Subject: New polymer-insulated dropout fuse cutout, 15 kV, 100 A

Hello,

We supply rural electricity utilities and need a fuse cutout with polymer insulation to protect pole transformers and line taps. After a fault it must clear the current and drop open by itself, so that a crew can see from the ground which one has blown. We expect to sell 100,000 a year. These are bought by tender but stay up for decades, so we want a mid-priced product.

Ratings are 15 kV, 100 A, 60 Hz, 110 kV impulse and 10 kA asymmetrical. We need 280 mm of creepage and 120 mm of air from live metal to the earthed mounting, and 170 mm of air across the open gap. It works outdoors from -40 to 55 °C. Hot gas must not be blown upward.

It bolts to a NEMA type B crossarm bracket with a 1/2 in (12.7 mm) carriage bolt and leans 20 degrees from that bolt. It takes IEEE C37.42 buttonhead links with a 19 mm button and a leader up to 5 mm thick; the steady pull on the link may not exceed 44 N. Conductors are 3.3 to 11 mm across and may each pull toward the pole with 100 N.

Crews work it with a hook stick. The place where the stick pulls needs a 25 mm clear opening, must stand 200 N, and must open the cutout with no more than that. The fuseholder must lift out for a new link, but only when it hangs open; a fault must never throw it out. Our portable loadbreak tool hangs from 9.5 mm round bar beside the upper contact and loads it with 200 N.

One person carries it up the pole, so keep it below 4 kg. Closed, it should fit within 450 mm along the insulator and 400 mm front to back.

Regards

---

## What the pole and the fault ask for

Three load cases set the frame and holder:

- **Stick and tool:** 200 N on the pull ring, or 200 N downward on a loadbreak horn. The horn is 173 mm in front of the insulator's axis, so the core sees 200 × 0.173 = 35 N·m.
- **Fault:** gas leaves the lower end of the tube and thrusts the holder upward, while 10 kA tries to lift the contacts.
- **Drop-out:** the link must hold the holder shut with less than 44 N in it, and let everything go when it melts.

## Choices that fix the layout

| Question | Chosen | Alternative | Why the alternative loses |
|---|---|---|---|
| Creepage | Six sheds, three each side of the mounting | Plain, longer insulator | 280 mm without sheds adds about 130 mm to each half: some 660 mm overall, against 450 |
| Release | Toggle at the lower end, held by the link's leader | Latch under the hood | The leader ends at the bottom, so a top latch needs a linkage along the 250 mm tube |
| Top contact force | Copper leaf plus coil spring | Leaf alone | 70 N from the leaf needs 10 mm of preset, about 480 MPa before it follows the cap |
| Holder in hinge | Flatted journals in narrow throats | Plain open hooks | Once the cap is free, only weight would resist the blast |
| Gas outlet | Lower end only | Both ends | It would blow hot gas upward |

## An insulator with a dead middle

A 19 mm pultruded glass-epoxy rod, 272 mm long, carries three crimped steel fittings. The middle one is earthed through its bracket; the end ones are live. Bending is 35 N·m / 673 mm³ = 52 MPa, low against the 600 or more of pultruded glass.

Silicone is moulded over rod and fittings. Each shed adds about 62 mm to the surface path. On the shorter half, 3 × 62 + 109 mm along the shank + 34 mm along the mounting stem, less the rounded corners, gives about 320 mm.

The mounting tang is 9.5 mm thick and set at 20 degrees, with a 14 mm hole for the carriage bolt.

## Holding the cap, then letting it fall

The cap's dome, of 13.5 mm radius, sits on the 45 degree wall of a recess in the contact leaf. It enters 3.4 mm, which makes the detent.

The spring has 2.5 mm wire, 3 active coils and a rate of 5.5 N/mm. Compressed 16 mm it gives 88 N; I estimate that 70 N remains once the frame has sprung. Opening then takes about 70 × 282/214 = 92 N at the ring, before friction. Friction of 0.3 multiplies that by 1.86 on the 45 degree wall, and the leaf must rise 2 mm more: I estimate some 200 N.

The lower ferrule turns on a toggle pin in the trunnion. A spring-loaded flipper catches the ferrule's toe, and the leader holds the flipper. When the link melts:

1. The flipper swings 90 degrees and pulls the leader out. Its spring starts at 1.06 N·m.
2. The toggle folds 28.5 degrees and the cap sinks about 12 mm.
3. The leaf can follow only 5 mm before its guide pin stops it. With the 3.4 mm that the cap sits in its recess, that makes 8.4 mm, so the cap comes free and the holder swings down.

I estimate that the toe pushes the flipper with 50 N, on a line 4.3 mm from its pin, which adds 0.21 N·m. The leader pulls 51 mm in front of that pin, but with a lever of 13 mm the other way where it runs up again behind. It therefore holds (1.06 + 0.21) / 0.038 = 33 N.

## Journals that pass only when hanging

The journals are 11.5 mm round with flats 9.5 mm apart; the throats are 10 mm wide. The flats line up with the throats near 152 degrees of swing, so a closed holder is captive. A sleeve on the guide pin meets the hood after 5 mm and limits the upward kick.

Each lower contact presses on a trunnion cam with about 56 N: 19 N from the copper and 37 N from a steel leaf behind it. I estimate that a 10 kA fault lifts it with 17 to 36 N. The top contact carries the whole current: four times that on a single spot, 68 to 144 N against 70. How many spots share it must be worked out before release.

## The current path

Leaf and strap are 30 × 1.5 mm copper: 100 A / 45 mm² = 2.2 A/mm², and 3.5 beside the bolt holes. The two lower contacts share 30 mm², or 3.3 A/mm². Steel brackets take the conductors' pull and keep it out of the copper.

## Pieces at 100,000 a year

At this volume dies and moulds pay. Flat pieces go to progressive dies, and forms with pockets and bosses to investment casting.

| Piece | Material | Process and what it asks |
|---|---|---|
| Core rod | Pultruded GRP | Sawn, roughened, primed; one section |
| Housing | Silicone HTV | Injected over the core; tapered sheds, parting along the axis |
| End and centre fittings | Cast steel | Investment cast, galvanised, crimped; bore cast 0.8 mm over the rod |
| Hood, terminal brackets | S235 | Progressive die, galvanised; holes clear of bends |
| Hook bracket | S355 | Progressive die, rivet holes drilled, galvanised |
| Loadbreak hooks | S355 | One bent 9.5 mm rod, base milled flat, drilled |
| Contact leaf, lower contacts | CuCr1Zr | Progressive die; contacts silvered, leaf only at recess and tail |
| Strap | Copper ETP | Progressive die, joint faces tinned |
| Backup leaves | Stainless spring steel 301 | Bent across the grain, radius 4.8 mm |
| Flipper | Stainless 304 | Progressive die |
| Hinge, ferrules, trunnion, connectors | Bronze CuAl10 | Investment cast, then drilled, turned or tapped |
| Fuse tube and liner | Wound GRP on arc-quenching fibre | Wound as one wall, sawn together |
| Cap | Copper ETP | Cold formed, tapped M22 × 1.5 |
| Guide pin | Stainless 304 | Cold headed, tail peened over the leaf |
| Contact and flipper springs | Stainless 304 and 301 | Coiled |

Bought parts are the link, M10 frame and connector hardware, the M8 cable bolt, rivets, grooved and spring pins, and spacers.

## Order of assembly

1. Crimp the three fittings on the rod and mould the housing over them.
2. Rivet the hooks to their bracket and set it under the upper fitting with its bolt.
3. Rivet contacts and backup leaves into the hinge; bolt hinge, strap and terminal to the lower fitting.
4. Glue and pin the ferrules on the tube. Add trunnion, flipper and spring.
5. Fit link and cap, and clamp the leader.
6. Join leaf, sleeve, spring and hood with the guide pin. Set leaf and hood on the upper fitting's pegs, add the upper terminal bracket and tighten the nut.
7. Bolt on the connectors.
8. Hang the holder in the hinge and swing it shut.

## Check against the brief

| Target | Verdict |
|---|---|
| Creepage 280 mm | Met, about 320 |
| Air to earthed mounting 120 mm | Met, 142 in a straight line |
| Open gap 170 mm | Met, about 190 from hook bracket to lower frame bolt |
| 450 × 400 mm | Met, 402 × 352 |
| Below 4 kg | Met, 3.6 kg |
| Type B bracket, 20 degree lean | Met; 14 mm hole, tang at 20 degrees |
| Buttonhead link, 19 mm | Met; the seat is 19 mm across with a 12.7 mm bore, and a 5 mm leader fits the flipper's 6 mm fork |
| Pull on link 44 N | 33 N calculated without the leader's friction on the flipper; to be worked out and tested |
| Conductors 3.3 to 11 mm | Met; the clamp takes about 2.6 to 11.9 |
| Conductor pull 100 N | Met; 73 MPa in the upper bracket, 24 in the lower, against a yield of 235 |
| 25 mm opening for the stick | Met, 30 at the pull ring |
| Opens with 200 N or less | Not shown; some 200 N with friction. Flatten the recess wall, as a softer spring would cost contact force in a fault, then test |
| 200 N on ring | To be tested; the tube sees only 8 MPa |
| 200 N on horn, 9.5 mm bar | Bar size met; bracket at 220 MPa, rivets estimated at 80; to be tested |
| Lifts out only when open | Met by the flats; retention in a fault to be tested |
| Drops open by itself | 3.5 mm of drop in hand; to be tested |
| Gas not blown upward | Met; the cap closes the top |
| 100 A, 110 kV, 10 kA, -40 to 55 °C | To be tested |
| Mid price | Not costed; quotes at 100,000 a year must settle it |
| Decades in service | Not shown; ageing of silicone, zinc and springs to be tested |

Trade-offs I accept, and a question for the buyer:

- The leaf bends to about 240 MPa at 5 mm of travel, so its strip must be bought hard and aged, at 400 MPa or more.
- Frame spring takes about a fifth of the top contact force.
- Open: the lifting eye is only 19 mm wide; it needs trying with the crews' sticks, and widening if the 25 mm applies there too, which the buyer must tell us.
- There is no lock. The holder is made safe by lifting it out and taking it away.

design.py (build123d, millimetres) builds the pieces and their assembly, and ends with product, the parts list, where each made piece names the folder of its shop programs. Its other words: bodies: what moves as one, the first standing still; joins: how the copies of a body hold; joints: a tree, each at 0 in the pose drawn; after: joints that move first; holds_by: the pair that keeps a setting, or hand, or load; stops: copies that meet at the end of a range; couples: gears, screws, belts and cables; followers: pushed along until they touch; springs: their two ends; cables: drawn only; order: each copy with the way it comes from, and how far; show: about six seconds of the product at work; stands: false if it is held, hung or bolted down; mounted: what a wall, door or bench holds; comes_out: pulls right out; tube: a soft hose that may be pinched shut; flexes: a piece that bends as the hinge; in_place: wound, tied or threaded where it sits; yearly: how many are made in a year; spec: the ratings, loads, sizes and flows of such a product; turn: leaves its place by turning; tools: tool points with their payload. Part 1 of 2:

FILE: design.py
"""Polymer distribution fuse cutout, 15 kV 100 A, closed and lying on its side: hood toward -y, hinge toward +y."""
from functools import cache
from math import acos, atan2, cos, degrees, dist, radians, sin, sqrt, tan

from build123d import *


def polar(r, angle, about=(0, 0)):
    return about[0] + r * cos(radians(angle)), about[1] + r * sin(radians(angle))


# Insulator
SHED_R, SHED_RIM, SHED_TOP, SHED_UNDER = 47.5, 2.4, 4.5, 2.5
SHED_FIRST, SHED_PITCH, SHEDS_A_SIDE = 42, 26, 3
SHANK_R, WAIST_R, BOOT_R, SEAM = 14, 17.5, 16.5, 0.2
BOOT_STEP, BOOT_IN, BOOT_OUT, BOOT_FRONT = 103, 126, 146, -31
STUB_D, STUB_END, STUB_Y = 24.5, 52, 5
ROD_D, ROD_L = 19, 272
SLEEVE_D, SLEEVE_L, MID_SLEEVE_D, MID_SLEEVE_L, CRIMP = 25, 34, 27.5, 44, 0.8  # as cast
ARM_Y, ARM_T, ARM_END, ARM_NOTCH = 141, 11, -77, 6
BOLT_X, BOLT_HOLE = -57.5, 11
PEGS, PEG_D, PEG_H, PEG_HOLE = ((12, 0), (-14, 7.5)), 4, 3.5, 4.5  # from the bolt, on the arm's outer face; they key leaf and hood
STEM_D = 18
TANG_NECK, TANG_SHOULDER = ((53, STEM_D / 2), (55.5, 8, 4), (62, 8, 8), (68, 4)), ((57, 6), (63, 14, 14), (140, 60))  # place along the stem, radius
# The tang sits on a NEMA type B crossarm bracket, under a 1/2 in carriage bolt
TANG_AT, TANG_ANGLE, TANG_W, TANG_T, TANG_TIP, TANG_HOLE, TANG_SINK = (106.5, 12), 20, 31, 9.5, 18.5, 14, 16
TANG_RIB = ((-58, 8, 2.5, 9), (-44, 5.5, 4, 10.5), (-34, 4, 4, 10), (-13, 0.1, 13.5, 14))  # place along the tang, height, half width of crest and of foot
MID = SHED_R

# Fuseholder: origin on the journals, y along the tube
PIVOT, LEAN = (-120, 184.5), 2.5
TUBE_X, TUBE_D, TUBE_TOP, TUBE_END = -51, 25.4, -255, -5
TUBE_BORE, BORE, BOND, GLUE, SOCKET_GAP, TUBE_HOLE = 17, 12.7, 0.02, 0.15, 0.5, 3.6
FERRULE_D, BOSS_Z, PIN_D, PIN_L = 32, 17, 3, 8
SHOULDER_Y, UPPER_L, UPPER_PIN, UPPER_BOSS_D, PAD = -259.5, 35, 25, 13, (12, 12, 32.6)
NECK_D, NECK_L, NECK_PLAIN, NECK_PILOT = 20, 23, 8.5, 3.5
CAP_THREAD, CAP_PITCH, CAP_TAP_L = 22, 1.5, 12.5
RING_AT, RING_R, RING_WIRE, WEB_T, BEAD_D = (-46, 45.5), 17.5, 5, 2.5, 4.2
WEB = ((-14, 3), (-34.5, 32), (-29, 41), (-25, 35), (-14, 33))
CAP_Y, CAP_AF, CAP_DOME, CAP_NOSE, CAP_HEX_TOP, CAP_MOUTH = -282, 27, 13.5, 11, 3, 12.5  # about the dome's centre
TOGGLE, TOGGLE_PIN, EAR_HOLE = (-23.5, -18.5), 6, 6.3
LOWER_TOP, LOWER_END, EAR_H, EAR_IN, LOWER_BOSS_D = -13, 7, 14, 12.3, 8
LUG_W, LUG = 9, ((-13.5, 6.5, 1.4), (-17, 6.5, 1.4), (-19, -10, 20), (-18.5, -30, 2.2), (-13.5, -30, 2.2))
FOOT_X, FOOT_T, FOOT_Y = -26.5, 6, -7.8  # the bar that stops the toggle
TOE, TOE_R, TOE_T, TOE_W = (-20, 2), 1.5, 2.8, 26.5  # the flipper catches this toe of the foot, and the line of its push passes near its own pin and far from the toggle's
JOURNAL_D, JOURNAL_Z, JOURNAL_MOUTH, JOURNAL_DEEP = 11.5, 36, 7, 6
FLATS, FLATS_Z, LIFT_OUT = 9.5, (29.2, 34.5), 152.5  # on the journals, in the jaws; they line up with the throats at this swing
CAM_R, CAM_AT, CAM_Z = 7.2, (0.5, -2.5), (19, 26)
CAM_REACH, LOBE_R, LOBE_OFF = 9.5, 4, 4  # the lobe bears so far off the line from contact to journal
THRUST_R, THRUST_AT = 6.4, (-1.1, 0.4)  # this shoulder keeps the trunnion between the jaws
YOKE = (((-9.5, -6), 11.5), ((-1, -12), 9), ((5.5, -12), 4.5))  # centres and radii of its rounds, midway between the cams
NOSE_R, NOSE_L, NOSE_ARM, NOSE_BLEND = 6.3, 24, ((-24, -23), (-8, -13), (0, -13)), 8
CABLE_SEAT, CABLE_TILT, CABLE_BOSS_D, CABLE_BOSS_L = (9.5, -36.5), 35, 13, 25
CABLE_TAP_L, CABLE_HOLE_L, CABLE_CORE_D = 18, 22, 6.8  # deeper than the bolt is long, so that it clamps the thinnest leader too
CAGE_T, CAGE_R, CAGE_W, CAGE_TAPER_R, CAGE_EDGE = 3.4, 9, 28, 105, 1.3
CAGE_FRONT, CAGE_SEAT, CAGE_HEEL = ((-26.3, -19), (-26.3, -42), (-20, -56)), (-27, 9), (8.7, -7.5)  # the middle of the band
CAGE_WEB, CAGE_WEB_T, LIFT_EYE_AT, LIFT_EYE_R = ((-26.5, -36), (-26.5, -15), (-6, -15), (-6, -27), (-10, -28.5), (-16, -36)), 9, (-15.5, -38), 9.5
CREST_AT, CREST_TILT = (-13, -58), 15
EYE_FRONT, KEYHOLE = ((-5, 9.5), (6, 9.5, 10), (17.5, 3, 3.5)), ((-5, 9.5), (5, 9.5, 3), (9.5, 5, 5), (15.5, 4.5, 4))  # from the crest
FORK_W, FORK_R, FLIPPER_PIN, FLIPPER_PIN_L, JOURNAL_CORE = 26, 8.5, 5, 50, 4
FLIPPER_T, FLIPPER_W, FLIPPER_BEND, FLIPPER_EARS, HUB_R = 1.5, 25.2, -45, -37.5, 7.5
CATCH_ROOT, CATCH_TOP, CATCH_W, CATCH_RAKE = 5.2, -2.8, 5, 18
LIP_L, LIP_ANGLE, LIP_R, LIP_NOTCH, LIP_ENDS, FLIPPER_HOLE = 11, 45, 4, (5, 6), (0, 2), 5.3
COIL_WIRE, COIL_R, COIL_TURNS, COIL_PITCH, COIL_LEG, COIL_SPLAY, COIL_FREE = 2.2, 7, 8.5, 2.3, 15, 1.5, 105
# The holder is loaded with an IEEE C37.42 buttonhead link, which holds the flipper back
BUTTON_D, BUTTON_T, SHEATH_D, SHEATH_BORE, SHEATH_L, ELEMENT_END, TAIL_L, CABLE_D = 19, 2, 9, 6, 130, 40, 150, 5
WRAP_R, WRAP_T, WRAP_START, WRAP_ARC, SLEEVE = 6.55, 3.8, 210, 290, (5.8, 10, 20)

HOLDER = Pos(*PIVOT, MID) * Rot(0, 0, LEAN)
UPPER, LOWER = Pos(BOLT_X, -ARM_Y, MID), Pos(BOLT_X, ARM_Y, MID)
DOME = (UPPER.inverse() * HOLDER * Pos(TUBE_X, CAP_Y)).position

# Upper contact: origin where the bolt leaves the outer face of the arm; paths are the middle of the strip
STRIP_T, STRIP_W, LEAF_R = 1.5, 30, 3
TERMINAL_T, TERMINAL_R, CONNECTOR_Y = 3, 3, 38.5
HOOD_T, HOOD_W, HOOD_H, HOOD_REAR, HOOD_TAPER, HOOD_NOSE, HOOD_NOSE_H = 2.5, 42, 25.5, 17.5, -80, -129.5, 13.5
DIMPLE_D, DIMPLE_H = 13, 4.5
RECESS_D, RECESS_H = 14, 4.5
HOOD_TOP = -STRIP_T - HOOD_T
SEAT_X, SEAT_Y = DOME.X, DOME.Y - (CAP_DOME * sqrt(2) - RECESS_D / 2 - RECESS_H)  # the dome lies on the 45 degree wall of the recess
UPRIGHT_X, UPRIGHT_END, TERMINAL_NOSE = 23, -53, -23.5
TABS, TAB_H, LEAF_TAB_L, LEAF_TAB_H = ((-34, -18), (UPRIGHT_END, -44)), 10, 10, 4.5
TAIL_X, LEAF_ROOT = UPRIGHT_X + (TERMINAL_T + STRIP_T) / 2, -34
LEAF_PATH = ((TAIL_X, UPRIGHT_END), (TAIL_X, -STRIP_T / 2), (LEAF_ROOT, -STRIP_T / 2), (SEAT_X + 17, SEAT_Y - STRIP_T / 2),
             (SEAT_X - 20.5, SEAT_Y - STRIP_T / 2), (SEAT_X - 40.5, SEAT_Y - 15))
UPPER_TERMINAL_PATH = ((TERMINAL_NOSE, HOOD_TOP - TERMINAL_T / 2), (UPRIGHT_X, HOOD_TOP - TERMINAL_T / 2), (UPRIGHT_X, UPRIGHT_END))
LEAF_ENDS, UPPER_TERMINAL_ENDS, BRACKET_ENDS = (2, 9), (14.5, 0), (2, 2)
SPRING_D, SPRING_WIRE, SPRING_L, SPRING_FREE = 30, 2.5, SEAT_Y, 50
GUIDE_HEAD, GUIDE_LIFT = (11, 1.5), 5  # the lift takes up the frame's spring and the scatter of the holder's length
GUIDE_D, GUIDE_HOLE, GUIDE_TAIL, GUIDE_PEEN = 6, 8, 4, (6.5, 0.6)
GUIDE_L = SEAT_Y - STRIP_T - RECESS_H - (HOOD_TOP + DIMPLE_H - GUIDE_LIFT)
RECOIL_SLEEVE = (6.4, 12, 20)  # on the guide pin; it meets the hood when the blast thrusts the holder up
BRACKET_T, BRACKET_W, BRACKET_X, BRACKET_REAR = 5, 32, -73.5, 13
BRACKET_FOOT = ((BRACKET_REAR, HOOD_W / 2 - HOOD_T - 0.4, 2), (-36, HOOD_W / 2 - HOOD_T - 0.4, 2))  # it fills the hood, which squares it
BRACKET_PATH = ((BRACKET_REAR, ARM_T + BRACKET_T / 2), (-42, ARM_T + BRACKET_T / 2), (BRACKET_X, 34), (BRACKET_X, 81))
HOOK_D, HOOK_Y, HOOK_SPAN, HOOK_BASE_R, HOOK_LEG = 9.5, 72.5, 47, 12, 24.5
HOOK_R, HOOK_ANGLE, HOOK_FLARE, HOOK_TIP, HOOK_RIVET_Z = 24, 125, 27, 6, 7.5
HOOK_FLAT, HOOK_FLAT_L, HOOK_RUN_OUT = 6.5, 22, 6
RIVET_D, RIVET_HOLE, HOOK_HOLE = 4, 4.1, 4.2

# Hinge and lower terminal: origin where the bolt leaves the outer face of the arm
JAW = (PIVOT[0] - BOLT_X, PIVOT[1] - ARM_Y)
JAW_R, HINGE_T, HINGE_WALL, HINGE_Z = JOURNAL_D / 2 + 0.3, 5, 3.5, 33.5
# Each journal is captive in a pocket under its horn: the throat is narrower than it, and passes its flats only when the holder hangs open
THROAT_W, THROAT_SLANT, THROAT_L = FLATS + 0.5, 12, 4.5
THROAT = [polar(along, THROAT_SLANT - 90, polar(side * THROAT_W / 2, THROAT_SLANT, JAW)) for side, along in ((-1, THROAT_L), (-1, 0), (1, 0), (1, THROAT_L))]
HINGE_FRONT, HINGE_KNEE, HINGE_REAR, HINGE_REAR_Z = -50.5, -19.5, 9.5, 15
HINGE_SIDE = ((HINGE_FRONT, 0), (HINGE_REAR, 0), (HINGE_REAR, HINGE_T), (5.5, HINGE_T), (HINGE_KNEE - 1, 24.5, 6), (-55, 60, 12), (-74.5, 57, 14), (-75.5, 13, 1.5),
              (-72, 12.5, 1.5), (-66.3, 34, 4), *THROAT, (-52, 37, 4))
HINGE_GAP = ((-80, 18), (-32.5, 18), (-32.5, 15.5), (HINGE_KNEE, 15.5))
HINGE_GUIDE, GUIDE_H = ((-32.5, 15.5), (HINGE_KNEE, 15.5), (-17, 12.8), (-0.5, 12.8, 1), (-0.5, 16, 1), (-18, 19, 10), (-32.5, 19, 1)), 3
HINGE_RIB, RIB_H = ((-52.5, 47.5, 1), (-28.5, 14, 2), (-21.5, 14, 1), (-21.5, 17.5, 1), (-26.5, 17.5, 2), (-49.5, 49.5, 1)), 1.5
CONTACT_W, CONTACT_Z, CONTACT_SLANT, CONTACT_REAR, CONTACT_RIVETS = 10, 24.5, 6, -24.5, (-37.5, -29.5)
BACKUP_T, BACKUP_R, BACKUP_FREE, CONTACT_FREE, CONTACT_ENDS = 1.2, 4.8, -7, -2.5, (1.5, 2)  # free, both stand more open than they sit, toward the cam
LOWER_T, LOWER_R, LOWER_UPRIGHT_X, LOWER_FOOT, LOWER_REACH, LOWER_ENDS = 5, 5, 19, -14, 61.5, (4, 5)
LOWER_TERMINAL_PATH = ((LOWER_FOOT, HINGE_T + STRIP_T + LOWER_T / 2), (LOWER_UPRIGHT_X, HINGE_T + STRIP_T + LOWER_T / 2), (LOWER_UPRIGHT_X, LOWER_REACH), (0.5, LOWER_REACH))
STRAP_X, STRAP_R = LOWER_UPRIGHT_X + (LOWER_T + STRIP_T) / 2, LOWER_R + LOWER_T
STRAP_PATH = ((LOWER_FOOT, HINGE_T + STRIP_T / 2), (STRAP_X, HINGE_T + STRIP_T / 2), (STRAP_X, CONNECTOR_Y + 14))

# Eyebolt connector for conductors of 3.3 to 11: origin on the foot of the stem
STEM_AF, STEM_L, BOX_END, BOX_W, BOX_TOP, NOSE_END, NOSE_W, BOX_WALL, WINDOW_W = 16, 15.5, 44, 25.5, 9, 48.5, 19, 3, 14
BOX_RIM, BOX_BOTTOM, GROOVE = -2, -13, (7, 2)
EYE_X, EYE_R, EYE_Z, EYE_T, SADDLE_W, SADDLE_L, SADDLE_T, CREST = 32, 11, 2, 11, 12, 35, 4.2, (4.5, 30, 2)
EYE_HOLE, EYE_HOLE_Z, EYE_SHANK, EYE_NECK, EYE_RUN_OUT, EYE_END, EYE_LIFT = 13, 3.3, 10, 9.5, -13, -35, 10
BOLT_D, CABLE_BOLT_D, M10_PITCH, M8_PITCH, WASHER_T, LOCK_T, PIN_GRIP = 10, 8, 1.5, 1.25, 2, 2.2, 0.04

MIN_Z = (Align.CENTER, Align.CENTER, Align.MIN)


def outline(corners):
    """A face from corners (x, y) or (x, y, radius)."""
    with BuildSketch() as sketch:
        Polygon(*[c[:2] for c in corners], align=None)
        for x, y, *radius in corners:
            if any(radius):
                fillet(sketch.vertices().sort_by_distance((x, y, 0))[0], radius[0])
    return sketch.sketch


def mirrored(half):
    """Corners of a shape that is symmetric about its first axis."""
    return (*half, *[(c[0], -c[1], *c[2:]) for c in reversed(half)])


def strip_section(path, t, r):
    """The edge of a strip of thickness t, bent along a path with inside radius r."""
    points = [Vector(p) for p in path]
    ways = [(b - a).normalized() for a, b in zip(points, points[1:])]
    sides = {1: [], -1: []}
    for p, a, b in zip(points, [ways[0], *ways], [*ways, ways[-1]]):
        mitre, turn = Vector(-a.Y - b.Y, a.X + b.X) / (1 + a.dot(b)), a.cross(b).Z
        for side, corners in sides.items():
            q = p + mitre * (side * t / 2)
            corners.append((q.X, q.Y, r if side * turn > 0 else r + t) if abs(turn) > 1e-6 else (q.X, q.Y))
    return outline(sides[1] + sides[-1][::-1])


def strip(path, t, r, width, ends):
    """A bent strip, its width along z; ends are the corner radii at its start and its end."""
    with BuildPart() as part:
        with BuildSketch():
            add(strip_section(path, t, r))
        extrude(amount=width / 2, both=True)
        for end, radius in zip((path[0], path[-1]), ends):
            if radius:
                fillet([min(part.edges(), key=lambda e: (e.center() - Vector(*end, side * width / 2)).length) for side in (1, -1)], radius)
    return part.part


def across(y):
    """The plane square to y, with local x along x and its normal toward +y."""
    return Plane((0, y, 0), x_dir=(1, 0, 0), z_dir=(0, 1, 0))


def bore(plane, d, length, at=(0, 0), mode=Mode.SUBTRACT):
    """A round hole, or with Mode.ADD a round boss, that runs from a plane along its normal."""
    with Locations(plane * Pos(*at)):
        Cylinder(d / 2, length, align=MIN_Z, mode=mode)


def round_backed(front, r, corner):
    """A strip from x = front that ends in a half circle about the origin."""
    with BuildSketch() as sketch:
        with BuildLine():
            FilletPolyline((0, r), (front, r), (front, -r), (0, -r), radius=corner)
            ThreePointArc((0, -r), (r, 0), (0, r))
        make_face()
    return sketch.sketch


def make_core_rod():
    with BuildPart() as rod:
        Cylinder(ROD_D / 2, ROD_L)
    return rod.part


def crimped(d, play):
    """The outside of a sleeve that is cast to d, and crimped until its bore has this play on the rod."""
    return sqrt(d ** 2 + (ROD_D + play) ** 2 - (ROD_D + CRIMP) ** 2)


@cache
def make_end_fitting(play=0):
    """Origin on the rod's axis in the outer face of the arm; the socket opens toward -y."""
    with BuildPart() as fitting:
        bore(across(-SLEEVE_L), crimped(SLEEVE_D, play), SLEEVE_L - ARM_T, mode=Mode.ADD)
        fillet(fitting.edges().group_by(Axis.Y)[0], 1.5)
        with BuildSketch(across(-ARM_T)):
            add(round_backed(ARM_END, SLEEVE_D / 2, 1.5))
            with Locations((ARM_END, 0)):
                SlotOverall(2 * ARM_NOTCH + 2, ARM_NOTCH, mode=Mode.SUBTRACT)
        extrude(amount=ARM_T)
        for x, z in PEGS:
            bore(across(0), PEG_D, PEG_H, (BOLT_X + x, -z), Mode.ADD)
        chamfer(fitting.edges().group_by(Axis.Y)[-1], 0.5)
        bore(across(-SLEEVE_L), ROD_D + play, SLEEVE_L - ARM_Y + ROD_L / 2)
        bore(across(-ARM_T), BOLT_HOLE, ARM_T, (BOLT_X, 0))
    return fitting.part


TANG = Plane((*TANG_AT, 0), x_dir=(*polar(1, TANG_ANGLE), 0), z_dir=(*polar(1, TANG_ANGLE + 90), 0))


@cache
def make_centre_fitting(play=0, drilled=True):
    with BuildPart() as fitting:
        with BuildSketch(TANG):
            add(outline(mirrored(((TANG_RIB[0][0], TANG_W / 2), (TANG_TIP, TANG_W / 2, TANG_W / 2 - 0.5)))))
        extrude(amount=TANG_T)
        fillet(fitting.edges(), 1)
        for along, high, crest, foot in TANG_RIB:
            with BuildSketch(Plane(TANG.from_local_coords((along, 0, 0)), x_dir=TANG.z_dir, z_dir=TANG.x_dir)):
                add(outline(mirrored(((TANG_T / 2, foot), (0.3, foot), (-high, crest)))))
        loft(ruled=True)
        with BuildSketch():
            add(outline(((TANG_SHOULDER[0][0], 0), *TANG_SHOULDER, (TANG_SHOULDER[-1][0], 0))))
        revolve(axis=Axis.X, mode=Mode.INTERSECT)
        with BuildSketch():
            add(outline(((0, 0), (0, STEM_D / 2), *TANG_NECK, (TANG_NECK[-1][0], 0))))
        revolve(axis=Axis.X)
        bore(across(-MID_SLEEVE_L / 2), crimped(MID_SLEEVE_D, play), MID_SLEEVE_L, mode=Mode.ADD)
        fillet(fitting.edges(Select.NEW), 2)
        fillet(fitting.edges().filter_by(GeomType.CIRCLE).filter_by(lambda e: abs(e.radius - crimped(MID_SLEEVE_D, play) / 2) < 0.01), 1.5)
        bore(across(-MID_SLEEVE_L / 2), ROD_D + play, MID_SLEEVE_L)
        if drilled:
            with Locations(TANG * Rot(180, 0, 0)):
                CounterSinkHole(TANG_HOLE / 2, TANG_SINK / 2, TANG_T + 1, 90)
    return fitting.part


ROD_AT, CENTRE_AT, END_AT = Rot(90, 0, 0), Pos(0, STUB_Y), (Pos(0, -ARM_Y) * Rot(180, 0, 0), Pos(0, ARM_Y))


def make_housing():
    sheds = sorted(side * (SHED_FIRST + k * SHED_PITCH) for side in (1, -1) for k in range(SHEDS_A_SIDE))
    profile = [(0, -BOOT_IN), (BOOT_R, -BOOT_IN), (BOOT_R, -BOOT_STEP - 1.5, 2), (SHANK_R + 1, -BOOT_STEP + 0.5, 1)]
    for y in sheds:
        above = WAIST_R if y == SHED_FIRST else SHANK_R + (y == sheds[0])
        below = WAIST_R if y == -SHED_FIRST else SHANK_R + (y == sheds[-1])
        profile += [(above, y - SHED_TOP, 3), (SHED_R, y - SHED_RIM / 2, 1.1), (SHED_R, y + SHED_RIM / 2, 1.1), (below, y + SHED_UNDER, 3)]
    profile += [(SHANK_R + 1, BOOT_STEP - 0.5, 1), (BOOT_R, BOOT_STEP + 1.5, 2), (BOOT_R, BOOT_IN), (0, BOOT_IN)]
    with BuildPart() as boot:
        with BuildSketch(across(BOOT_IN)):
            add(round_backed(BOOT_FRONT, BOOT_R, 2.5))
        extrude(amount=BOOT_OUT - BOOT_IN)
        fillet(boot.edges().group_by(Axis.Y)[-1], 2)
    with BuildPart() as housing:
        with BuildSketch():
            add(outline(profile))
        revolve(axis=Axis.Y)
        with BuildSketch():  # the seam that the mould's parting leaves on the sheds and the ends of the boots
            add(outline(profile))
            offset(amount=SEAM)
            with Locations((0, 0)):
                Rectangle(2 * SHED_R + 1, 2 * BOOT_STEP - 6, mode=Mode.INTERSECT)
            mirror(about=Plane.YZ)
            with Locations(*[((BOOT_FRONT + BOOT_R) / 2, side * (BOOT_OUT - 1)) for side in (1, -1)]):
                Rectangle(BOOT_R - BOOT_FRONT - 4.5, 2 + 2 * SEAM)
        extrude(amount=SEAM, both=True)
        add([boot.part, Rot(180, 0, 0) * boot.part])
        bore(Plane.YZ, STUB_D, STUB_END, (STUB_Y, 0), Mode.ADD)
        fillet(housing.edges(Select.NEW), 4)
        fillet(housing.edges().group_by(Axis.X)[-1], 1.5)
        add([ROD_AT * make_core_rod(), CENTRE_AT * make_centre_fitting(), *[at * make_end_fitting() for at in END_AT]], mode=Mode.SUBTRACT)
    return housing.part


def emboss(plane, d, h, t):
    """A dimple with 45 degree walls, raised along the plane's normal from a sheet whose face is that plane."""
    with Locations(plane):
        Cone(d / 2 + h, d / 2, h, align=MIN_Z)
    with Locations(plane.offset(-t)):
        Cone(d / 2 + h, d / 2, h, align=MIN_Z, mode=Mode.SUBTRACT)


HOOD_SIDE = ((HOOD_REAR, 0), (HOOD_REAR, HOOD_H, 3), (HOOD_TAPER, HOOD_H, 60), (HOOD_NOSE, HOOD_NOSE_H, 5), (HOOD_NOSE, 0))


def make_hood():
    edge, top = (HOOD_W - HOOD_T) / 2, HOOD_TOP + HOOD_T / 2
    with BuildPart() as hood:
        with BuildSketch(Plane.YZ.offset(HOOD_NOSE)):
            add(strip_section(((HOOD_TOP + HOOD_H, -edge), (top, -edge), (top, edge), (HOOD_TOP + HOOD_H, edge)), HOOD_T, HOOD_T))
        extrude(amount=HOOD_REAR - HOOD_NOSE)
        with BuildSketch(Pos(0, HOOD_TOP)):
            add(outline(HOOD_SIDE))
        extrude(amount=HOOD_W, both=True, mode=Mode.INTERSECT)
        emboss(across(-STRIP_T).shift_origin((SEAT_X, -STRIP_T, 0)), DIMPLE_D, DIMPLE_H, HOOD_T)
        bore(across(HOOD_TOP), GUIDE_HOLE, HOOD_T + DIMPLE_H, (SEAT_X, 0))
        bore(across(HOOD_TOP), BOLT_HOLE, HOOD_T)
        for at in PEGS:
            bore(across(HOOD_TOP), PEG_HOLE, HOOD_T, at)
    return hood.part


def side_tabs(plane, length, t, high):
    """A tab on each edge of a strip. The plane stands across the strip, its origin in the middle of the sheet, its y toward the tabs."""
    with BuildPart() as tabs:
        with BuildSketch(plane):
            add(strip_section(((0, 0), (STRIP_W / 2 + 1.5 * t, 0), (STRIP_W / 2 + 1.5 * t, high - t / 2)), t, t))
            with Locations((0, 0)):
                Rectangle(STRIP_W, 2 * t, mode=Mode.SUBTRACT)
            mirror(about=Plane.YZ)
        extrude(amount=length)
    return tabs.part


def make_contact_leaf():
    seat = Plane((SEAT_X, SEAT_Y - STRIP_T, 0), z_dir=(0, -1, 0))
    with BuildPart() as leaf:
        add(strip(LEAF_PATH, STRIP_T, LEAF_R, STRIP_W, LEAF_ENDS))
        add(side_tabs(Plane((SEAT_X - LEAF_TAB_L / 2, SEAT_Y - STRIP_T / 2, 0), x_dir=(0, 0, 1), z_dir=(1, 0, 0)), LEAF_TAB_L, STRIP_T, LEAF_TAB_H))
        emboss(seat, RECESS_D, RECESS_H, STRIP_T)
        bore(seat, RIVET_HOLE, RECESS_H)
        bore(across(-STRIP_T), BOLT_HOLE, STRIP_T)
        for at in PEGS:
            bore(across(-STRIP_T), PEG_HOLE, STRIP_T, at)
        bore(Plane.YZ.offset(UPRIGHT_X), BOLT_HOLE, 2 * TERMINAL_T, (-CONNECTOR_Y, 0))
    return leaf.part


def make_contact_spring():
    with BuildPart() as spring:
        Cylinder(SPRING_D / 2, SPRING_L, align=MIN_Z)
        Cylinder(SPRING_D / 2 - SPRING_WIRE, SPRING_L, align=MIN_Z, mode=Mode.SUBTRACT)
    return spring.part


def guide_pin_profile(tail):
    """Half the section, from the head down; z = 0 is the shoulder that stands on the leaf."""
    d, t = GUIDE_HEAD
    return ((0, GUIDE_L + t), (d / 2 - 0.4, GUIDE_L + t), (d / 2, GUIDE_L + t - 0.4), (d / 2, GUIDE_L), (GUIDE_D / 2, GUIDE_L), (GUIDE_D / 2, 0), (GUIDE_TAIL / 2, 0), *tail)


def make_guide_pin(tail=((GUIDE_TAIL / 2, -STRIP_T), (GUIDE_PEEN[0] / 2, -STRIP_T), (GUIDE_PEEN[0] / 2, -STRIP_T - GUIDE_PEEN[1]), (0, -STRIP_T - GUIDE_PEEN[1]))):
    with BuildPart() as pin:
        with BuildSketch(Plane.XZ):
            add(outline(guide_pin_profile(tail)))
        revolve(axis=Axis.Z)
    return pin.part


def make_upper_terminal():
    with BuildPart() as terminal:
        add(strip(UPPER_TERMINAL_PATH, TERMINAL_T, TERMINAL_R, STRIP_W, UPPER_TERMINAL_ENDS))
        for start, end in TABS:
            add(side_tabs(Plane((UPRIGHT_X, start, 0), x_dir=(0, 0, 1), z_dir=(0, 1, 0)), end - start, TERMINAL_T, TAB_H))
        bore(across(HOOD_TOP - TERMINAL_T), BOLT_HOLE, TERMINAL_T)
        bore(Plane.YZ.offset(UPRIGHT_X - TERMINAL_T), BOLT_HOLE, 2 * TERMINAL_T, (-CONNECTOR_Y, 0))
    return terminal.part


def make_hook_bracket():
    with BuildPart() as bracket:
        add(strip(BRACKET_PATH, BRACKET_T, BRACKET_T, BRACKET_W, BRACKET_ENDS))
        with BuildSketch(across(ARM_T)):
            add(outline(mirrored(BRACKET_FOOT)))
        extrude(amount=BRACKET_T)
        bore(across(ARM_T), BOLT_HOLE, BRACKET_T)
        for side in (1, -1):
            bore(Plane.YZ.offset(BRACKET_X - BRACKET_T), HOOK_HOLE, 2 * BRACKET_T, (HOOK_Y, side * HOOK_RIVET_Z))
    return bracket.part


def hook_path():
    """One half of the rod, from the middle of its base to a tip."""
    out = Vector(0, -cos(radians(HOOK_FLARE)), sin(radians(HOOK_FLARE)))
    base, leg, ahead = Vector(0, 0, HOOK_SPAN / 2 - HOOK_BASE_R), Vector(-HOOK_BASE_R, 0, HOOK_SPAN / 2), Vector(-1, 0, 0)
    s, c = sin(radians(HOOK_ANGLE)), cos(radians(HOOK_ANGLE))
    curl = leg + ahead * HOOK_LEG
    end = curl + (ahead * s + out * (1 - c)) * HOOK_R
    with BuildLine() as path:
        Line((0, 0, 0), base)
        TangentArc(base, leg, tangent=(0, 0, 1))
        Line(leg, curl)
        TangentArc(curl, end, tangent=ahead)
        Line(end, end + (ahead * c + out * s) * HOOK_TIP)
    return path.wire()


def make_hook():
    with BuildPart() as hook:
        with BuildSketch():
            Circle(HOOK_D / 2)
        sweep(path=hook_path())
        mirror(about=Plane.XY)
        with BuildSketch(Plane.XZ):
            with Locations((-HOOK_FLAT / 2 - HOOK_RUN_OUT, 0)):
                SlotCenterToCenter(HOOK_FLAT_L, 2 * HOOK_RUN_OUT, rotation=90)
            with Locations((HOOK_FLAT / 2 + HOOK_RUN_OUT, 0)):
                Rectangle(2 * HOOK_RUN_OUT, HOOK_SPAN)
        extrude(amount=HOOK_D, both=True, mode=Mode.SUBTRACT)
        for side in (1, -1):
            bore(Plane.YZ.offset(-HOOK_D), HOOK_HOLE, 2 * HOOK_D, (0, side * HOOK_RIVET_Z))
    return hook.part


def make_hinge(drilled=True):
    inner = HINGE_Z - HINGE_WALL
    with BuildPart() as hinge:
        with BuildSketch():
            add(outline(HINGE_SIDE))
            with Locations(JAW):
                Circle(JAW_R, mode=Mode.SUBTRACT)
        extrude(amount=HINGE_Z, both=True)
        with BuildSketch(across(0)):
            add(outline(mirrored(((-80, HINGE_Z), (HINGE_KNEE, HINGE_Z, 8), (HINGE_REAR, HINGE_REAR_Z, 1.5)))))
        extrude(amount=70, mode=Mode.INTERSECT)
        with BuildSketch(across(HINGE_T)):
            add(outline(mirrored(((-80, inner), (HINGE_KNEE - 1, inner, 4.5), (2.5, STRIP_W / 2 + 0.5), (HINGE_REAR, STRIP_W / 2 + 0.5)))))
        extrude(amount=70, mode=Mode.SUBTRACT)
        with BuildSketch(across(0)):
            add(outline(mirrored(HINGE_GAP)))
        extrude(amount=HINGE_T, mode=Mode.SUBTRACT)
        with BuildSketch(across(0)):  # ribs and a peg square the hinge on the arm
            add(outline(HINGE_GUIDE))
            mirror(about=Plane.XZ)
            with Locations((ARM_END - BOLT_X + ARM_NOTCH / 2 + 0.3, 0)):
                Circle(ARM_NOTCH / 2 - 0.4)
        extrude(amount=-GUIDE_H)
        for start in (HINGE_Z - 1, -HINGE_Z - RIB_H):
            with BuildSketch(Plane.XY.offset(start)):
                add(outline(HINGE_RIB))
            extrude(amount=RIB_H + 1)
        bore(across(0), BOLT_HOLE, HINGE_T)
        bore(across(0), PEG_D + 2, HINGE_T, (PEGS[1][0], -PEGS[1][1]))
        for at in RIVET_PLACES if drilled else ():
            bore(across(0), RIVET_HOLE, HINGE_T, at)
    return hinge.part


RIVET_PLACES = [(x, side * CONTACT_Z) for side in (1, -1) for x in CONTACT_RIVETS]


def contact_path(below, past):
    """A leaf whose middle lies so far below the hinge's top plate and from the cam, and ends so far past the cam."""
    touch = polar(CAM_REACH + below, CONTACT_SLANT, JAW)
    y = HINGE_T + below
    return (CONTACT_REAR, y), (touch[0] + (touch[1] - y) * tan(radians(CONTACT_SLANT)), y), polar(past, CONTACT_SLANT + 90, touch)


CONTACT_PATH, BACKUP_PATH = contact_path(STRIP_T / 2, 4), contact_path(STRIP_T + BACKUP_T / 2, 0)


def lower_leaf(path, t, r):
    with BuildPart() as leaf:
        add(strip(path, t, r, CONTACT_W, CONTACT_ENDS))
        for x in CONTACT_RIVETS:
            bore(across(0), RIVET_HOLE, 2 * HINGE_T, (x, 0))
    return leaf.part


def make_lower_contact():
    return lower_leaf(CONTACT_PATH, STRIP_T, STRIP_T)


def make_backup_leaf():
    return lower_leaf(BACKUP_PATH, BACKUP_T, BACKUP_R)


def lower_strip(path, t, r):
    with BuildPart() as part:
        add(strip(path, t, r, STRIP_W, LOWER_ENDS))
        bore(across(0), BOLT_HOLE, 3 * HINGE_T)
        bore(Plane.YZ.offset(LOWER_UPRIGHT_X - LOWER_T), BOLT_HOLE, 2 * LOWER_T, (CONNECTOR_Y, 0))
    return part.part


def make_lower_terminal():
    return lower_strip(LOWER_TERMINAL_PATH, LOWER_T, LOWER_R)


def make_strap():
    return lower_strip(STRAP_PATH, STRIP_T, STRAP_R)


def make_connector_body(stock=0):
    with BuildPart() as body:
        with BuildSketch(Plane.XY.offset(BOX_BOTTOM)):
            add(outline(mirrored(((STEM_L, NOSE_W / 2, 2), (NOSE_END, NOSE_W / 2, 4)))))
        extrude(amount=BOX_TOP - BOX_BOTTOM)
        with BuildSketch(Plane.XY.offset(BOX_RIM)):
            add(outline(mirrored(((STEM_L, BOX_W / 2, 2), (BOX_END, BOX_W / 2, 1.5)))))
        extrude(amount=BOX_TOP - BOX_RIM)
        with BuildSketch(Plane.XY.offset(BOX_BOTTOM + BOX_WALL)):
            add(outline(mirrored(((STEM_L + BOX_WALL, WINDOW_W / 2, 2), (NOSE_END - BOX_WALL, WINDOW_W / 2, 2.5)))))
        extrude(amount=BOX_TOP - BOX_BOTTOM, mode=Mode.SUBTRACT)
        fillet(body.edges().group_by(Axis.Z)[1], 1)
        fillet(body.edges().group_by(Axis.Z)[-1] + body.edges().group_by(Axis.Z)[0], 0.8)
        with BuildSketch(Plane.YZ.offset(-stock)):
            RegularPolygon(STEM_AF / 2, 6, major_radius=False)
        extrude(amount=stock + STEM_L + 1)
        with BuildSketch(Plane.XZ):  # the conductor's groove
            Polygon((EYE_X - GROOVE[0] / 2, BOX_TOP), (EYE_X, BOX_TOP - GROOVE[1]), (EYE_X + GROOVE[0] / 2, BOX_TOP), align=None)
        extrude(amount=BOX_W, both=True, mode=Mode.SUBTRACT)
        bore(Plane.XY.offset(BOX_BOTTOM), EYE_SHANK + 0.6, BOX_WALL, (EYE_X, 0))
        if not stock:
            bore(Plane.YZ, BOLT_D, STEM_L + BOX_WALL)
    return body.part


def make_eyebolt(stock=0):
    """Origin on the connector's axis; the saddle lies on the body when no conductor is in."""
    with BuildPart() as eye:
        with BuildSketch(Plane.XZ):
            with Locations((0, EYE_Z)):
                Circle(EYE_R)
        extrude(amount=EYE_T / 2, both=True)
        fillet(eye.edges().filter_by(GeomType.CIRCLE), 1)
        with BuildSketch(Plane.XZ):
            add(outline(((-SADDLE_W / 2, BOX_TOP), (SADDLE_W / 2, BOX_TOP), (SADDLE_W / 2, BOX_TOP + SADDLE_T + 0.3, 3), (-SADDLE_W / 2, BOX_TOP + SADDLE_T + 0.3, 3))))
        extrude(amount=SADDLE_L / 2, both=True)
        wide, long, high = CREST
        with BuildPart(mode=Mode.PRIVATE) as crest:
            with BuildSketch(Plane.YZ.offset(-wide / 2)):
                with Locations((0, BOX_TOP + SADDLE_T - 1)):
                    Ellipse(long / 2 + 1, high + 1)
                split(bisect_by=Plane.XZ.offset(-BOX_TOP - 1), keep=Keep.BOTTOM)
            extrude(amount=wide)
        add(crest.part)
        bore(Plane.XY.offset(EYE_END - stock), EYE_SHANK + 2 * stock, EYE_RUN_OUT - EYE_END + stock, mode=Mode.ADD)
        if not stock:
            chamfer(eye.edges().group_by(Axis.Z)[0], 1)
        bore(Plane.XY.offset(EYE_RUN_OUT), EYE_NECK, -EYE_RUN_OUT, mode=Mode.ADD)
        with BuildSketch(Plane.XZ):
            with Locations((0, EYE_HOLE_Z)):
                Circle(EYE_HOLE / 2)
        extrude(amount=SADDLE_L, both=True, mode=Mode.SUBTRACT)
    return eye.part


TUBE_PINS = (SHOULDER_Y + UPPER_PIN - TUBE_TOP, TOGGLE[1] - TUBE_TOP)


def make_fuse_tube():
    with BuildPart() as tube:
        bore(across(0), TUBE_D, TUBE_END - TUBE_TOP, mode=Mode.ADD)
        bore(across(0), TUBE_BORE, TUBE_END - TUBE_TOP)
        for y in TUBE_PINS:
            bore(Plane.XY.offset(-TUBE_D), TUBE_HOLE, 2 * TUBE_D, (0, y))
    return tube.part


def make_liner():
    with BuildPart() as liner:
        bore(across(0), TUBE_BORE - 2 * BOND, TUBE_END - TUBE_TOP, mode=Mode.ADD)
        bore(across(0), BORE, TUBE_END - TUBE_TOP)
    return liner.part


NECK = ((NECK_D / 2 - 0.5, -NECK_L), (NECK_D / 2, 0.5 - NECK_L), (NECK_D / 2, NECK_PILOT - NECK_L), (CAP_THREAD / 2, NECK_PILOT + 1 - NECK_L),
        (CAP_THREAD / 2, -NECK_PLAIN - 1), (NECK_D / 2, -NECK_PLAIN), (NECK_D / 2, 0, 0.4))
SOCKET_FLOOR = TUBE_TOP - SHOULDER_Y - SOCKET_GAP


def make_upper_ferrule(neck=NECK, shoulder=0, drilled=True):
    """Origin on the tube's axis at the shoulder."""
    socket = TUBE_D / 2 + GLUE
    with BuildPart() as ferrule:
        with Locations(RING_AT):
            Torus(RING_R, RING_WIRE / 2)
        with BuildSketch():
            add(outline(WEB))
        extrude(amount=WEB_T / 2, both=True)
        for a, b in (WEB[:2], (WEB[4], WEB[3]), (WEB[3], WEB[2])):
            way = Vector(b) - Vector(a)
            bore(Plane(a, z_dir=way), BEAD_D, way.length, mode=Mode.ADD)
        with Locations(WEB[3]):
            Sphere(BEAD_D / 2 + 0.1)
        with BuildSketch():
            add(outline(((0, neck[0][1]), *neck, (FERRULE_D / 2, shoulder), (FERRULE_D / 2, UPPER_L, 1.5), (0, UPPER_L))))
        revolve(axis=Axis.Y)
        bore(Plane.XY.offset(-BOSS_Z), UPPER_BOSS_D, 2 * BOSS_Z, (0, UPPER_PIN), Mode.ADD)
        with Locations((0, PAD[1] / 2 + 2.5)):
            Box(*PAD)
        bore(across(SOCKET_FLOOR), 2 * socket, UPPER_L)
        bore(across(neck[0][1]), BORE, UPPER_L)
        if drilled:
            bore(Plane.XY.offset(-BOSS_Z), PIN_D, 2 * BOSS_Z, (0, UPPER_PIN))
    return ferrule.part


CAP_FLOOR = SHOULDER_Y - NECK_L - BUTTON_T - CAP_Y
CAP_RIM = ((0.49 * CAP_AF, -CAP_MOUTH), (0.58 * CAP_AF, 1.5 - CAP_MOUTH), (0.58 * CAP_AF, CAP_HEX_TOP - 1.5), (0.49 * CAP_AF, CAP_HEX_TOP))


def make_cap():
    """Origin at the centre of the dome, which points to +z."""
    with BuildPart() as cap:
        with BuildSketch(Plane.XY.offset(-CAP_MOUTH)):
            RegularPolygon(CAP_AF / 2, 6, major_radius=False)
        extrude(amount=CAP_MOUTH + CAP_HEX_TOP)
        with BuildSketch(Plane.XZ):
            add(outline(((0, -CAP_MOUTH), *CAP_RIM, (0, CAP_HEX_TOP))))
        revolve(axis=Axis.Z, mode=Mode.INTERSECT)
        with BuildSketch(Plane.XZ):
            Circle(CAP_DOME)
            with Locations((0, CAP_HEX_TOP)):
                Rectangle(CAP_DOME, CAP_NOSE - CAP_HEX_TOP, align=Align.MIN, mode=Mode.INTERSECT)
        revolve(axis=Axis.Z)
        bore(Plane.XY.offset(-CAP_MOUTH), CAP_THREAD - CAP_PITCH, CAP_MOUTH - CAP_FLOOR)
        bore(Plane.XY.offset(-CAP_MOUTH), CAP_THREAD, CAP_TAP_L)
    return cap.part


EAR_X = TOGGLE[0] - TUBE_X
TOE_SIDE = ((FOOT_X - FOOT_T, FOOT_Y - 1), (FOOT_X, FOOT_Y - 1), (FOOT_X, FOOT_Y), (TOE[0] + TOE_R + 1, FOOT_Y, 2), (TOE[0] + TOE_R, TOE[1]), (TOE[0] - TOE_R, TOE[1]),
            (TOE[0] - TOE_R, FOOT_Y + TOE_T, 1), (FOOT_X - FOOT_T, FOOT_Y + TOE_T, 2))


def make_lower_ferrule(drilled=True):
    """Origin on the tube's axis, level with the toggle pin."""
    with BuildPart() as ferrule:
        with BuildSketch():
            add(outline(mirrored(((0, EAR_H / 2), (EAR_X + EAR_H / 2, EAR_H / 2, EAR_H / 2 - 0.1)))))
        extrude(amount=FERRULE_D / 2, both=True)
        fillet([e for e in ferrule.edges() if abs(e.center().Z) > EAR_IN and e.center().X > 1], 1)
        Box(4 * EAR_X, 2 * EAR_H, 2 * EAR_IN, mode=Mode.SUBTRACT)
        with BuildSketch():
            add(outline(((0, LOWER_TOP), (FERRULE_D / 2 - 0.2, LOWER_TOP, 1.2), (FERRULE_D / 2 - 0.2, LOWER_END), (0, LOWER_END))))
        revolve(axis=Axis.Y)
        with BuildPart(mode=Mode.PRIVATE) as lug:
            with BuildSketch():
                add(outline(LUG))
            extrude(amount=LUG_W / 2, both=True)
            fillet(lug.edges().group_by(Axis.Z)[0] + lug.edges().group_by(Axis.Z)[-1], 1.2)
        add(lug.part)
        with Locations((FOOT_X - TUBE_X, EAR_H / 2 - 0.5)):
            Box(FOOT_T, FOOT_Y - TOGGLE[1] - EAR_H / 2 + 0.5, FERRULE_D - 1, align=(Align.MAX, Align.MIN, Align.CENTER))
        with BuildSketch(Pos(-TUBE_X, -TOGGLE[1])):
            add(outline(TOE_SIDE))
            with Locations(TOE):
                Circle(TOE_R)
        extrude(amount=TOE_W / 2, both=True)
        bore(Plane.XY.offset(-BOSS_Z), LOWER_BOSS_D, 2 * BOSS_Z, mode=Mode.ADD)
        bore(across(LOWER_TOP), TUBE_D + 2 * GLUE, LOWER_END - LOWER_TOP)
        if drilled:
            bore(Plane.XY.offset(-BOSS_Z), PIN_D, 2 * BOSS_Z)
            bore(Plane.XY.offset(-BOSS_Z), EAR_HOLE, 2 * BOSS_Z, (EAR_X, 0))
    return ferrule.part


CABLE_FACE = Plane((*CABLE_SEAT, 0), x_dir=(0, 0, 1), z_dir=(*polar(1, -CABLE_TILT), 0))
CREST_PLANE = Plane((*CREST_AT, 0), x_dir=(*polar(1, 90 - CREST_TILT), 0), z_dir=(*polar(1, -CREST_TILT), 0))
CAGE_PATH = (*CAGE_FRONT, *[polar(along, 90 - CABLE_TILT, polar(-CAGE_T / 2, -CABLE_TILT, CABLE_SEAT)) for along in CAGE_SEAT], CAGE_HEEL)
FLATS_ANGLE = LIFT_OUT + THROAT_SLANT - LEAN


def make_cage():
    """The lifting eye: a band that narrows toward the toggle, split into two rails by a keyhole for the hook stick."""
    with BuildPart() as cage:
        with BuildSketch():
            add(strip_section(CAGE_PATH, CAGE_T, CAGE_R))
        extrude(amount=CAGE_W, both=True)
        with BuildSketch(Plane(CABLE_FACE.origin, x_dir=CABLE_FACE.z_dir, z_dir=CABLE_FACE.y_dir)):
            for side, mode in ((1, Mode.ADD), (-1, Mode.INTERSECT)):
                with Locations((0, side * (CAGE_W / 2 - CAGE_TAPER_R))):
                    Circle(CAGE_TAPER_R, mode=mode)
        extrude(amount=2 * CAGE_W, both=True, mode=Mode.INTERSECT)
        fillet([e for e in cage.edges() if abs((e % 0.5).Z) < 0.9 and e.length > CAGE_T + 0.2], CAGE_EDGE)
        for side, half in ((1, KEYHOLE), (-1, EYE_FRONT)):
            with BuildSketch(CREST_PLANE):
                add(outline(mirrored(half)))
            extrude(amount=side * CAGE_W, mode=Mode.SUBTRACT)
        outside = [f for f in cage.faces() if abs(f.normal_at().Z) < 0.01 and f.normal_at().dot(f.center() - Vector(LIFT_EYE_AT)) > LIFT_EYE_R]
        rim = [e for e in Shell(outside).edges() if e.center().Y < LIFT_EYE_AT[1] and abs(e.center().Z) <= KEYHOLE[0][1] + 0.01 and sum(e in f.edges() for f in outside) == 1]
        fillet(rim, CAGE_EDGE)
    return cage.part


def hull(rounds):
    """The face that a string encloses round these circles (centre, radius), listed counter-clockwise."""
    with BuildSketch() as sketch:
        with BuildLine():
            sides = []
            for (a, r), (b, s) in zip(rounds, rounds[1:] + rounds[:1]):
                out = degrees(atan2(b[1] - a[1], b[0] - a[0]) - acos((r - s) / dist(a, b)))
                sides.append(Line(polar(r, out, a), polar(s, out, b)))
            for side, following in zip(sides, sides[1:] + sides[:1]):
                TangentArc(side @ 1, following @ 0, tangent=side % 1)
        make_face()
    return sketch.sketch


def make_trunnion(drilled=True):
    """Origin between the journals."""
    # The cams press the lower contacts when closed; the contacts' push on the lobes turns the trunnion open, and ends as the toggle folds
    lobe = polar(LOBE_OFF, CONTACT_SLANT - LEAN - 90, polar(CAM_REACH - LOBE_R, CONTACT_SLANT - LEAN))
    cam = hull(((THRUST_AT, THRUST_R + 0.9), (CAM_AT, CAM_R), (lobe, LOBE_R)))
    with BuildPart() as trunnion:
        for z, section in ((-CAM_Z[0], cam), (0, hull(YOKE)), (CAM_Z[0], cam)):
            with BuildSketch(Plane.XY.offset(z)):
                add(section)
        loft()
        with BuildPart() as arm:
            with BuildSketch() as side:
                add(outline(((FOOT_X, -FORK_R), (FOOT_X, TOGGLE[1]), *NOSE_ARM, (0, -FORK_R))))
                with Locations(TOGGLE):
                    Circle(NOSE_R)
                fillet(side.vertices().sort_by_distance(polar(NOSE_R, 0, TOGGLE))[0], NOSE_BLEND)
            extrude(amount=NOSE_L / 2, both=True)
            fillet([e for e in arm.edges() if abs(e.center().Z) > 1 and e.center().Y < -FORK_R - 1], CAGE_EDGE)
        with BuildPart() as web:
            with BuildSketch():
                add(outline(CAGE_WEB))
                with Locations(LIFT_EYE_AT):
                    Circle(LIFT_EYE_R, mode=Mode.SUBTRACT)
            extrude(amount=CAGE_WEB_T / 2, both=True)
            fillet(web.edges().filter_by(GeomType.CIRCLE), CAGE_EDGE)
        with BuildPart() as boss:
            bore(CABLE_FACE.offset(-CABLE_BOSS_L), CABLE_BOSS_D, CABLE_BOSS_L - 1, mode=Mode.ADD)
            fillet(boss.edges().sort_by(Axis.X)[0], 2)
        add(make_cage())
        with Locations((0, -FORK_R)):
            Box(60, 30, FORK_W, align=(Align.CENTER, Align.MIN, Align.CENTER), mode=Mode.SUBTRACT)
        with BuildPart(mode=Mode.PRIVATE) as end:
            with BuildSketch(Plane.XY.offset(CAM_Z[0])):
                add(cam)
            extrude(amount=CAM_Z[1] - CAM_Z[0])
            fillet(end.edges().group_by(Axis.Z)[-1], 0.8)
            bore(Plane.XY.offset(CAM_Z[0]), 2 * THRUST_R, FLATS_Z[0] - CAM_Z[0], THRUST_AT, Mode.ADD)
            bore(Plane.XY.offset(CAM_Z[0]), JOURNAL_D, JOURNAL_Z - CAM_Z[0], mode=Mode.ADD)
            fillet(end.edges().group_by(Axis.Z)[-1], 0.6)
            with Locations((0, 0, FLATS_Z[0])), PolarLocations(FLATS, 2, FLATS_ANGLE):
                Box(FLATS, JOURNAL_D, FLATS_Z[1] - FLATS_Z[0], align=MIN_Z, mode=Mode.SUBTRACT)
        add([end.part, end.part.mirror(Plane.XY)])
        with Locations(Pos(0, 0, -JOURNAL_Z), Pos(0, 0, JOURNAL_Z) * Rot(180, 0, 0)):
            Cone(JOURNAL_MOUTH / 2, JOURNAL_CORE / 2, JOURNAL_DEEP, align=MIN_Z, mode=Mode.SUBTRACT)
        Cylinder((FLIPPER_PIN if drilled else JOURNAL_CORE) / 2, 2 * JOURNAL_Z, mode=Mode.SUBTRACT)
        if drilled:
            bore(CABLE_FACE.offset(-CABLE_HOLE_L), CABLE_CORE_D, CABLE_HOLE_L)
            bore(CABLE_FACE.offset(-CABLE_TAP_L), CABLE_BOLT_D, CABLE_TAP_L)
            bore(Plane.XY.offset(-CAGE_W), TOGGLE_PIN, 2 * CAGE_W, TOGGLE)
    return trunnion.part


FLIPPER_WEB, CATCH = FLIPPER_W - 4 * FLIPPER_T, polar(TOE_R, 180 - CATCH_RAKE, TOE)
CATCH_FACE = [(CATCH[0] + (y - CATCH[1]) * tan(radians(CATCH_RAKE)), y, 0.8) for y in (CATCH_ROOT, CATCH_TOP)]

# The catch lies 12 degrees off its own arc: it wedges on the toe before the ear bottoms, and still lets go when its faces have weathered
FLIPPER_EAR = ((FORK_R, FORK_R + FLIPPER_T), (FORK_R, -HUB_R, HUB_R), (-HUB_R, -HUB_R, 6), (TOE[0] + 4, CATCH_ROOT, 1.5), *CATCH_FACE,
               (CATCH_FACE[1][0] - CATCH_W, CATCH_TOP, 2), (FLIPPER_EARS, CATCH_ROOT - 1, 2), (FLIPPER_EARS, FORK_R + FLIPPER_T))
LIP_KNEE = (FLIPPER_BEND, FORK_R + FLIPPER_T / 2)
FLIPPER_PATH = ((FORK_R, LIP_KNEE[1]), LIP_KNEE, polar(-LIP_L, LIP_ANGLE, LIP_KNEE))


def make_flipper():
    edge, web = (FLIPPER_W - FLIPPER_T) / 2, LIP_KNEE[1]
    with BuildPart() as flipper:
        with BuildSketch(Plane.YZ.offset(FLIPPER_EARS)):
            add(strip_section(((-2 * FORK_R, -edge), (web, -edge), (web, edge), (-2 * FORK_R, edge)), FLIPPER_T, FLIPPER_T))
        extrude(amount=FORK_R - FLIPPER_EARS)
        with BuildSketch():
            add(outline(FLIPPER_EAR))
        extrude(amount=FLIPPER_W, both=True, mode=Mode.INTERSECT)
        add(strip(((FLIPPER_EARS + 2, web), *FLIPPER_PATH[1:]), FLIPPER_T, LIP_R, FLIPPER_WEB, LIP_ENDS))
        with BuildSketch(Plane(FLIPPER_PATH[-1], x_dir=(*polar(1, LIP_ANGLE), 0), z_dir=(*polar(1, LIP_ANGLE + 90), 0))):  # the cable lies in this fork
            SlotOverall(2 * LIP_NOTCH[0], LIP_NOTCH[1])
        extrude(amount=FLIPPER_T, both=True, mode=Mode.SUBTRACT)
        Cylinder(FLIPPER_HOLE / 2, FLIPPER_W, mode=Mode.SUBTRACT)
    return flipper.part


COIL_ANGLE = 360 * COIL_TURNS - 2 * COIL_SPLAY
COIL_H = COIL_PITCH * COIL_ANGLE / 360
COIL_TIPS = [(*polar(-COIL_LEG, -side * COIL_SPLAY, polar(COIL_R, side * (90 - COIL_SPLAY))), side * COIL_H / 2) for side in (-1, 1)]


def make_flipper_spring():
    """One leg lies under the trunnion's roof, the other on the flipper's web."""
    coil = Pos(0, 0, -COIL_H / 2) * Rot(0, 0, COIL_SPLAY - 90) * Helix(COIL_PITCH, COIL_H, COIL_R)
    path = Wire([Edge.make_line(COIL_TIPS[0], coil @ 0), *coil.edges(), Edge.make_line(coil @ 1, COIL_TIPS[1])])
    with BuildPart() as spring:
        with BuildSketch(Plane(path @ 0, z_dir=path % 0)):
            Circle(COIL_WIRE / 2)
        sweep(path=path, is_frenet=True)
    return spring.part


def make_link_head():
    """Button, upper terminal, element and arc sheath; origin under the button."""
    with BuildPart() as head:
        bore(across(-BUTTON_T), BUTTON_D, BUTTON_T, mode=Mode.ADD)
        bore(across(0), SHEATH_D, SHEATH_L, mode=Mode.ADD)
        bore(across(ELEMENT_END / 2), SHEATH_BORE, SHEATH_L)
        bore(across(0), 2, ELEMENT_END, mode=Mode.ADD)
    return head.part


def make_link_tail():
    """Lower terminal and the straight part of the stranded leader."""
    with BuildPart() as tail:
        bore(across(ELEMENT_END), SHEATH_BORE - 0.2, 20, mode=Mode.ADD)
        bore(across(ELEMENT_END), CABLE_D, TAIL_L, mode=Mode.ADD)
    return tail.part


def make_link_end():
    """The leader's last turn, squeezed flat; it runs clockwise round the cable bolt, so that tightening draws it taut."""
    with BuildPart() as end:
        with BuildSketch(Plane.XZ):
            with Locations((WRAP_R, WRAP_T / 2)):
                RectangleRounded(CABLE_D, WRAP_T, 1.2)
        revolve(axis=Axis.Z, revolution_arc=WRAP_ARC)
    return end.part


def hexagon(af, high):
    with BuildPart() as part:
        with BuildSketch():
            RegularPolygon(af / 2, 6, major_radius=False)
        extrude(amount=high)
        with BuildSketch(Plane.XZ):
            add(outline(((0, 0), (af * 0.49, 0), (af * 0.58, 0.8), (af * 0.58, high - 0.8), (af * 0.49, high), (0, high))))
        revolve(axis=Axis.Z, mode=Mode.INTERSECT)
    return part.part


def make_bolt(d, length, af, high, flange_d=0):
    with BuildPart() as bolt:
        bore(Plane.XY.offset(-length), d, length, mode=Mode.ADD)
        chamfer(bolt.edges().group_by(Axis.Z)[0], 0.6)
        add(hexagon(af, high))
        if flange_d:
            with BuildSketch(Plane.XZ):
                add(outline(((0, 0), (flange_d / 2, 0), (flange_d / 2, 1.4), (af / 2 - 0.2, 2.9), (0, 2.9))))
            revolve(axis=Axis.Z)
    return bolt.part


def make_nut(af, high):
    with BuildPart() as nut:
        add(hexagon(af, high))
        bore(Plane.XY, 10, high)
    return nut.part


def make_washer(inner, outer, t, split=False):
    with BuildPart() as washer:
        Cylinder(outer / 2, t, align=MIN_Z)
        bore(Plane.XY, inner, t)
        if split:
            with Locations(Location((outer / 2, 0, t / 2), (30, 0, 0))):
                Box(outer / 2, 0.5, 4 * t, mode=Mode.SUBTRACT)
    return washer.part


def make_rivet(d, grip):
    r, high = 0.875 * d, 0.6 * d
    with BuildPart() as rivet:
        with BuildSketch(Plane.XZ):
            with BuildLine():
                Polyline((r, 0), (d / 2, 0), (d / 2, -grip), (r, -grip))
                TangentArc((0, -grip - high), (r, -grip), tangent=(1, 0))
                TangentArc((0, high), (r, 0), tangent=(1, 0))
                Line((0, high), (0, -grip - high))
            make_face()
        revolve(axis=Axis.Z)
    return rivet.part
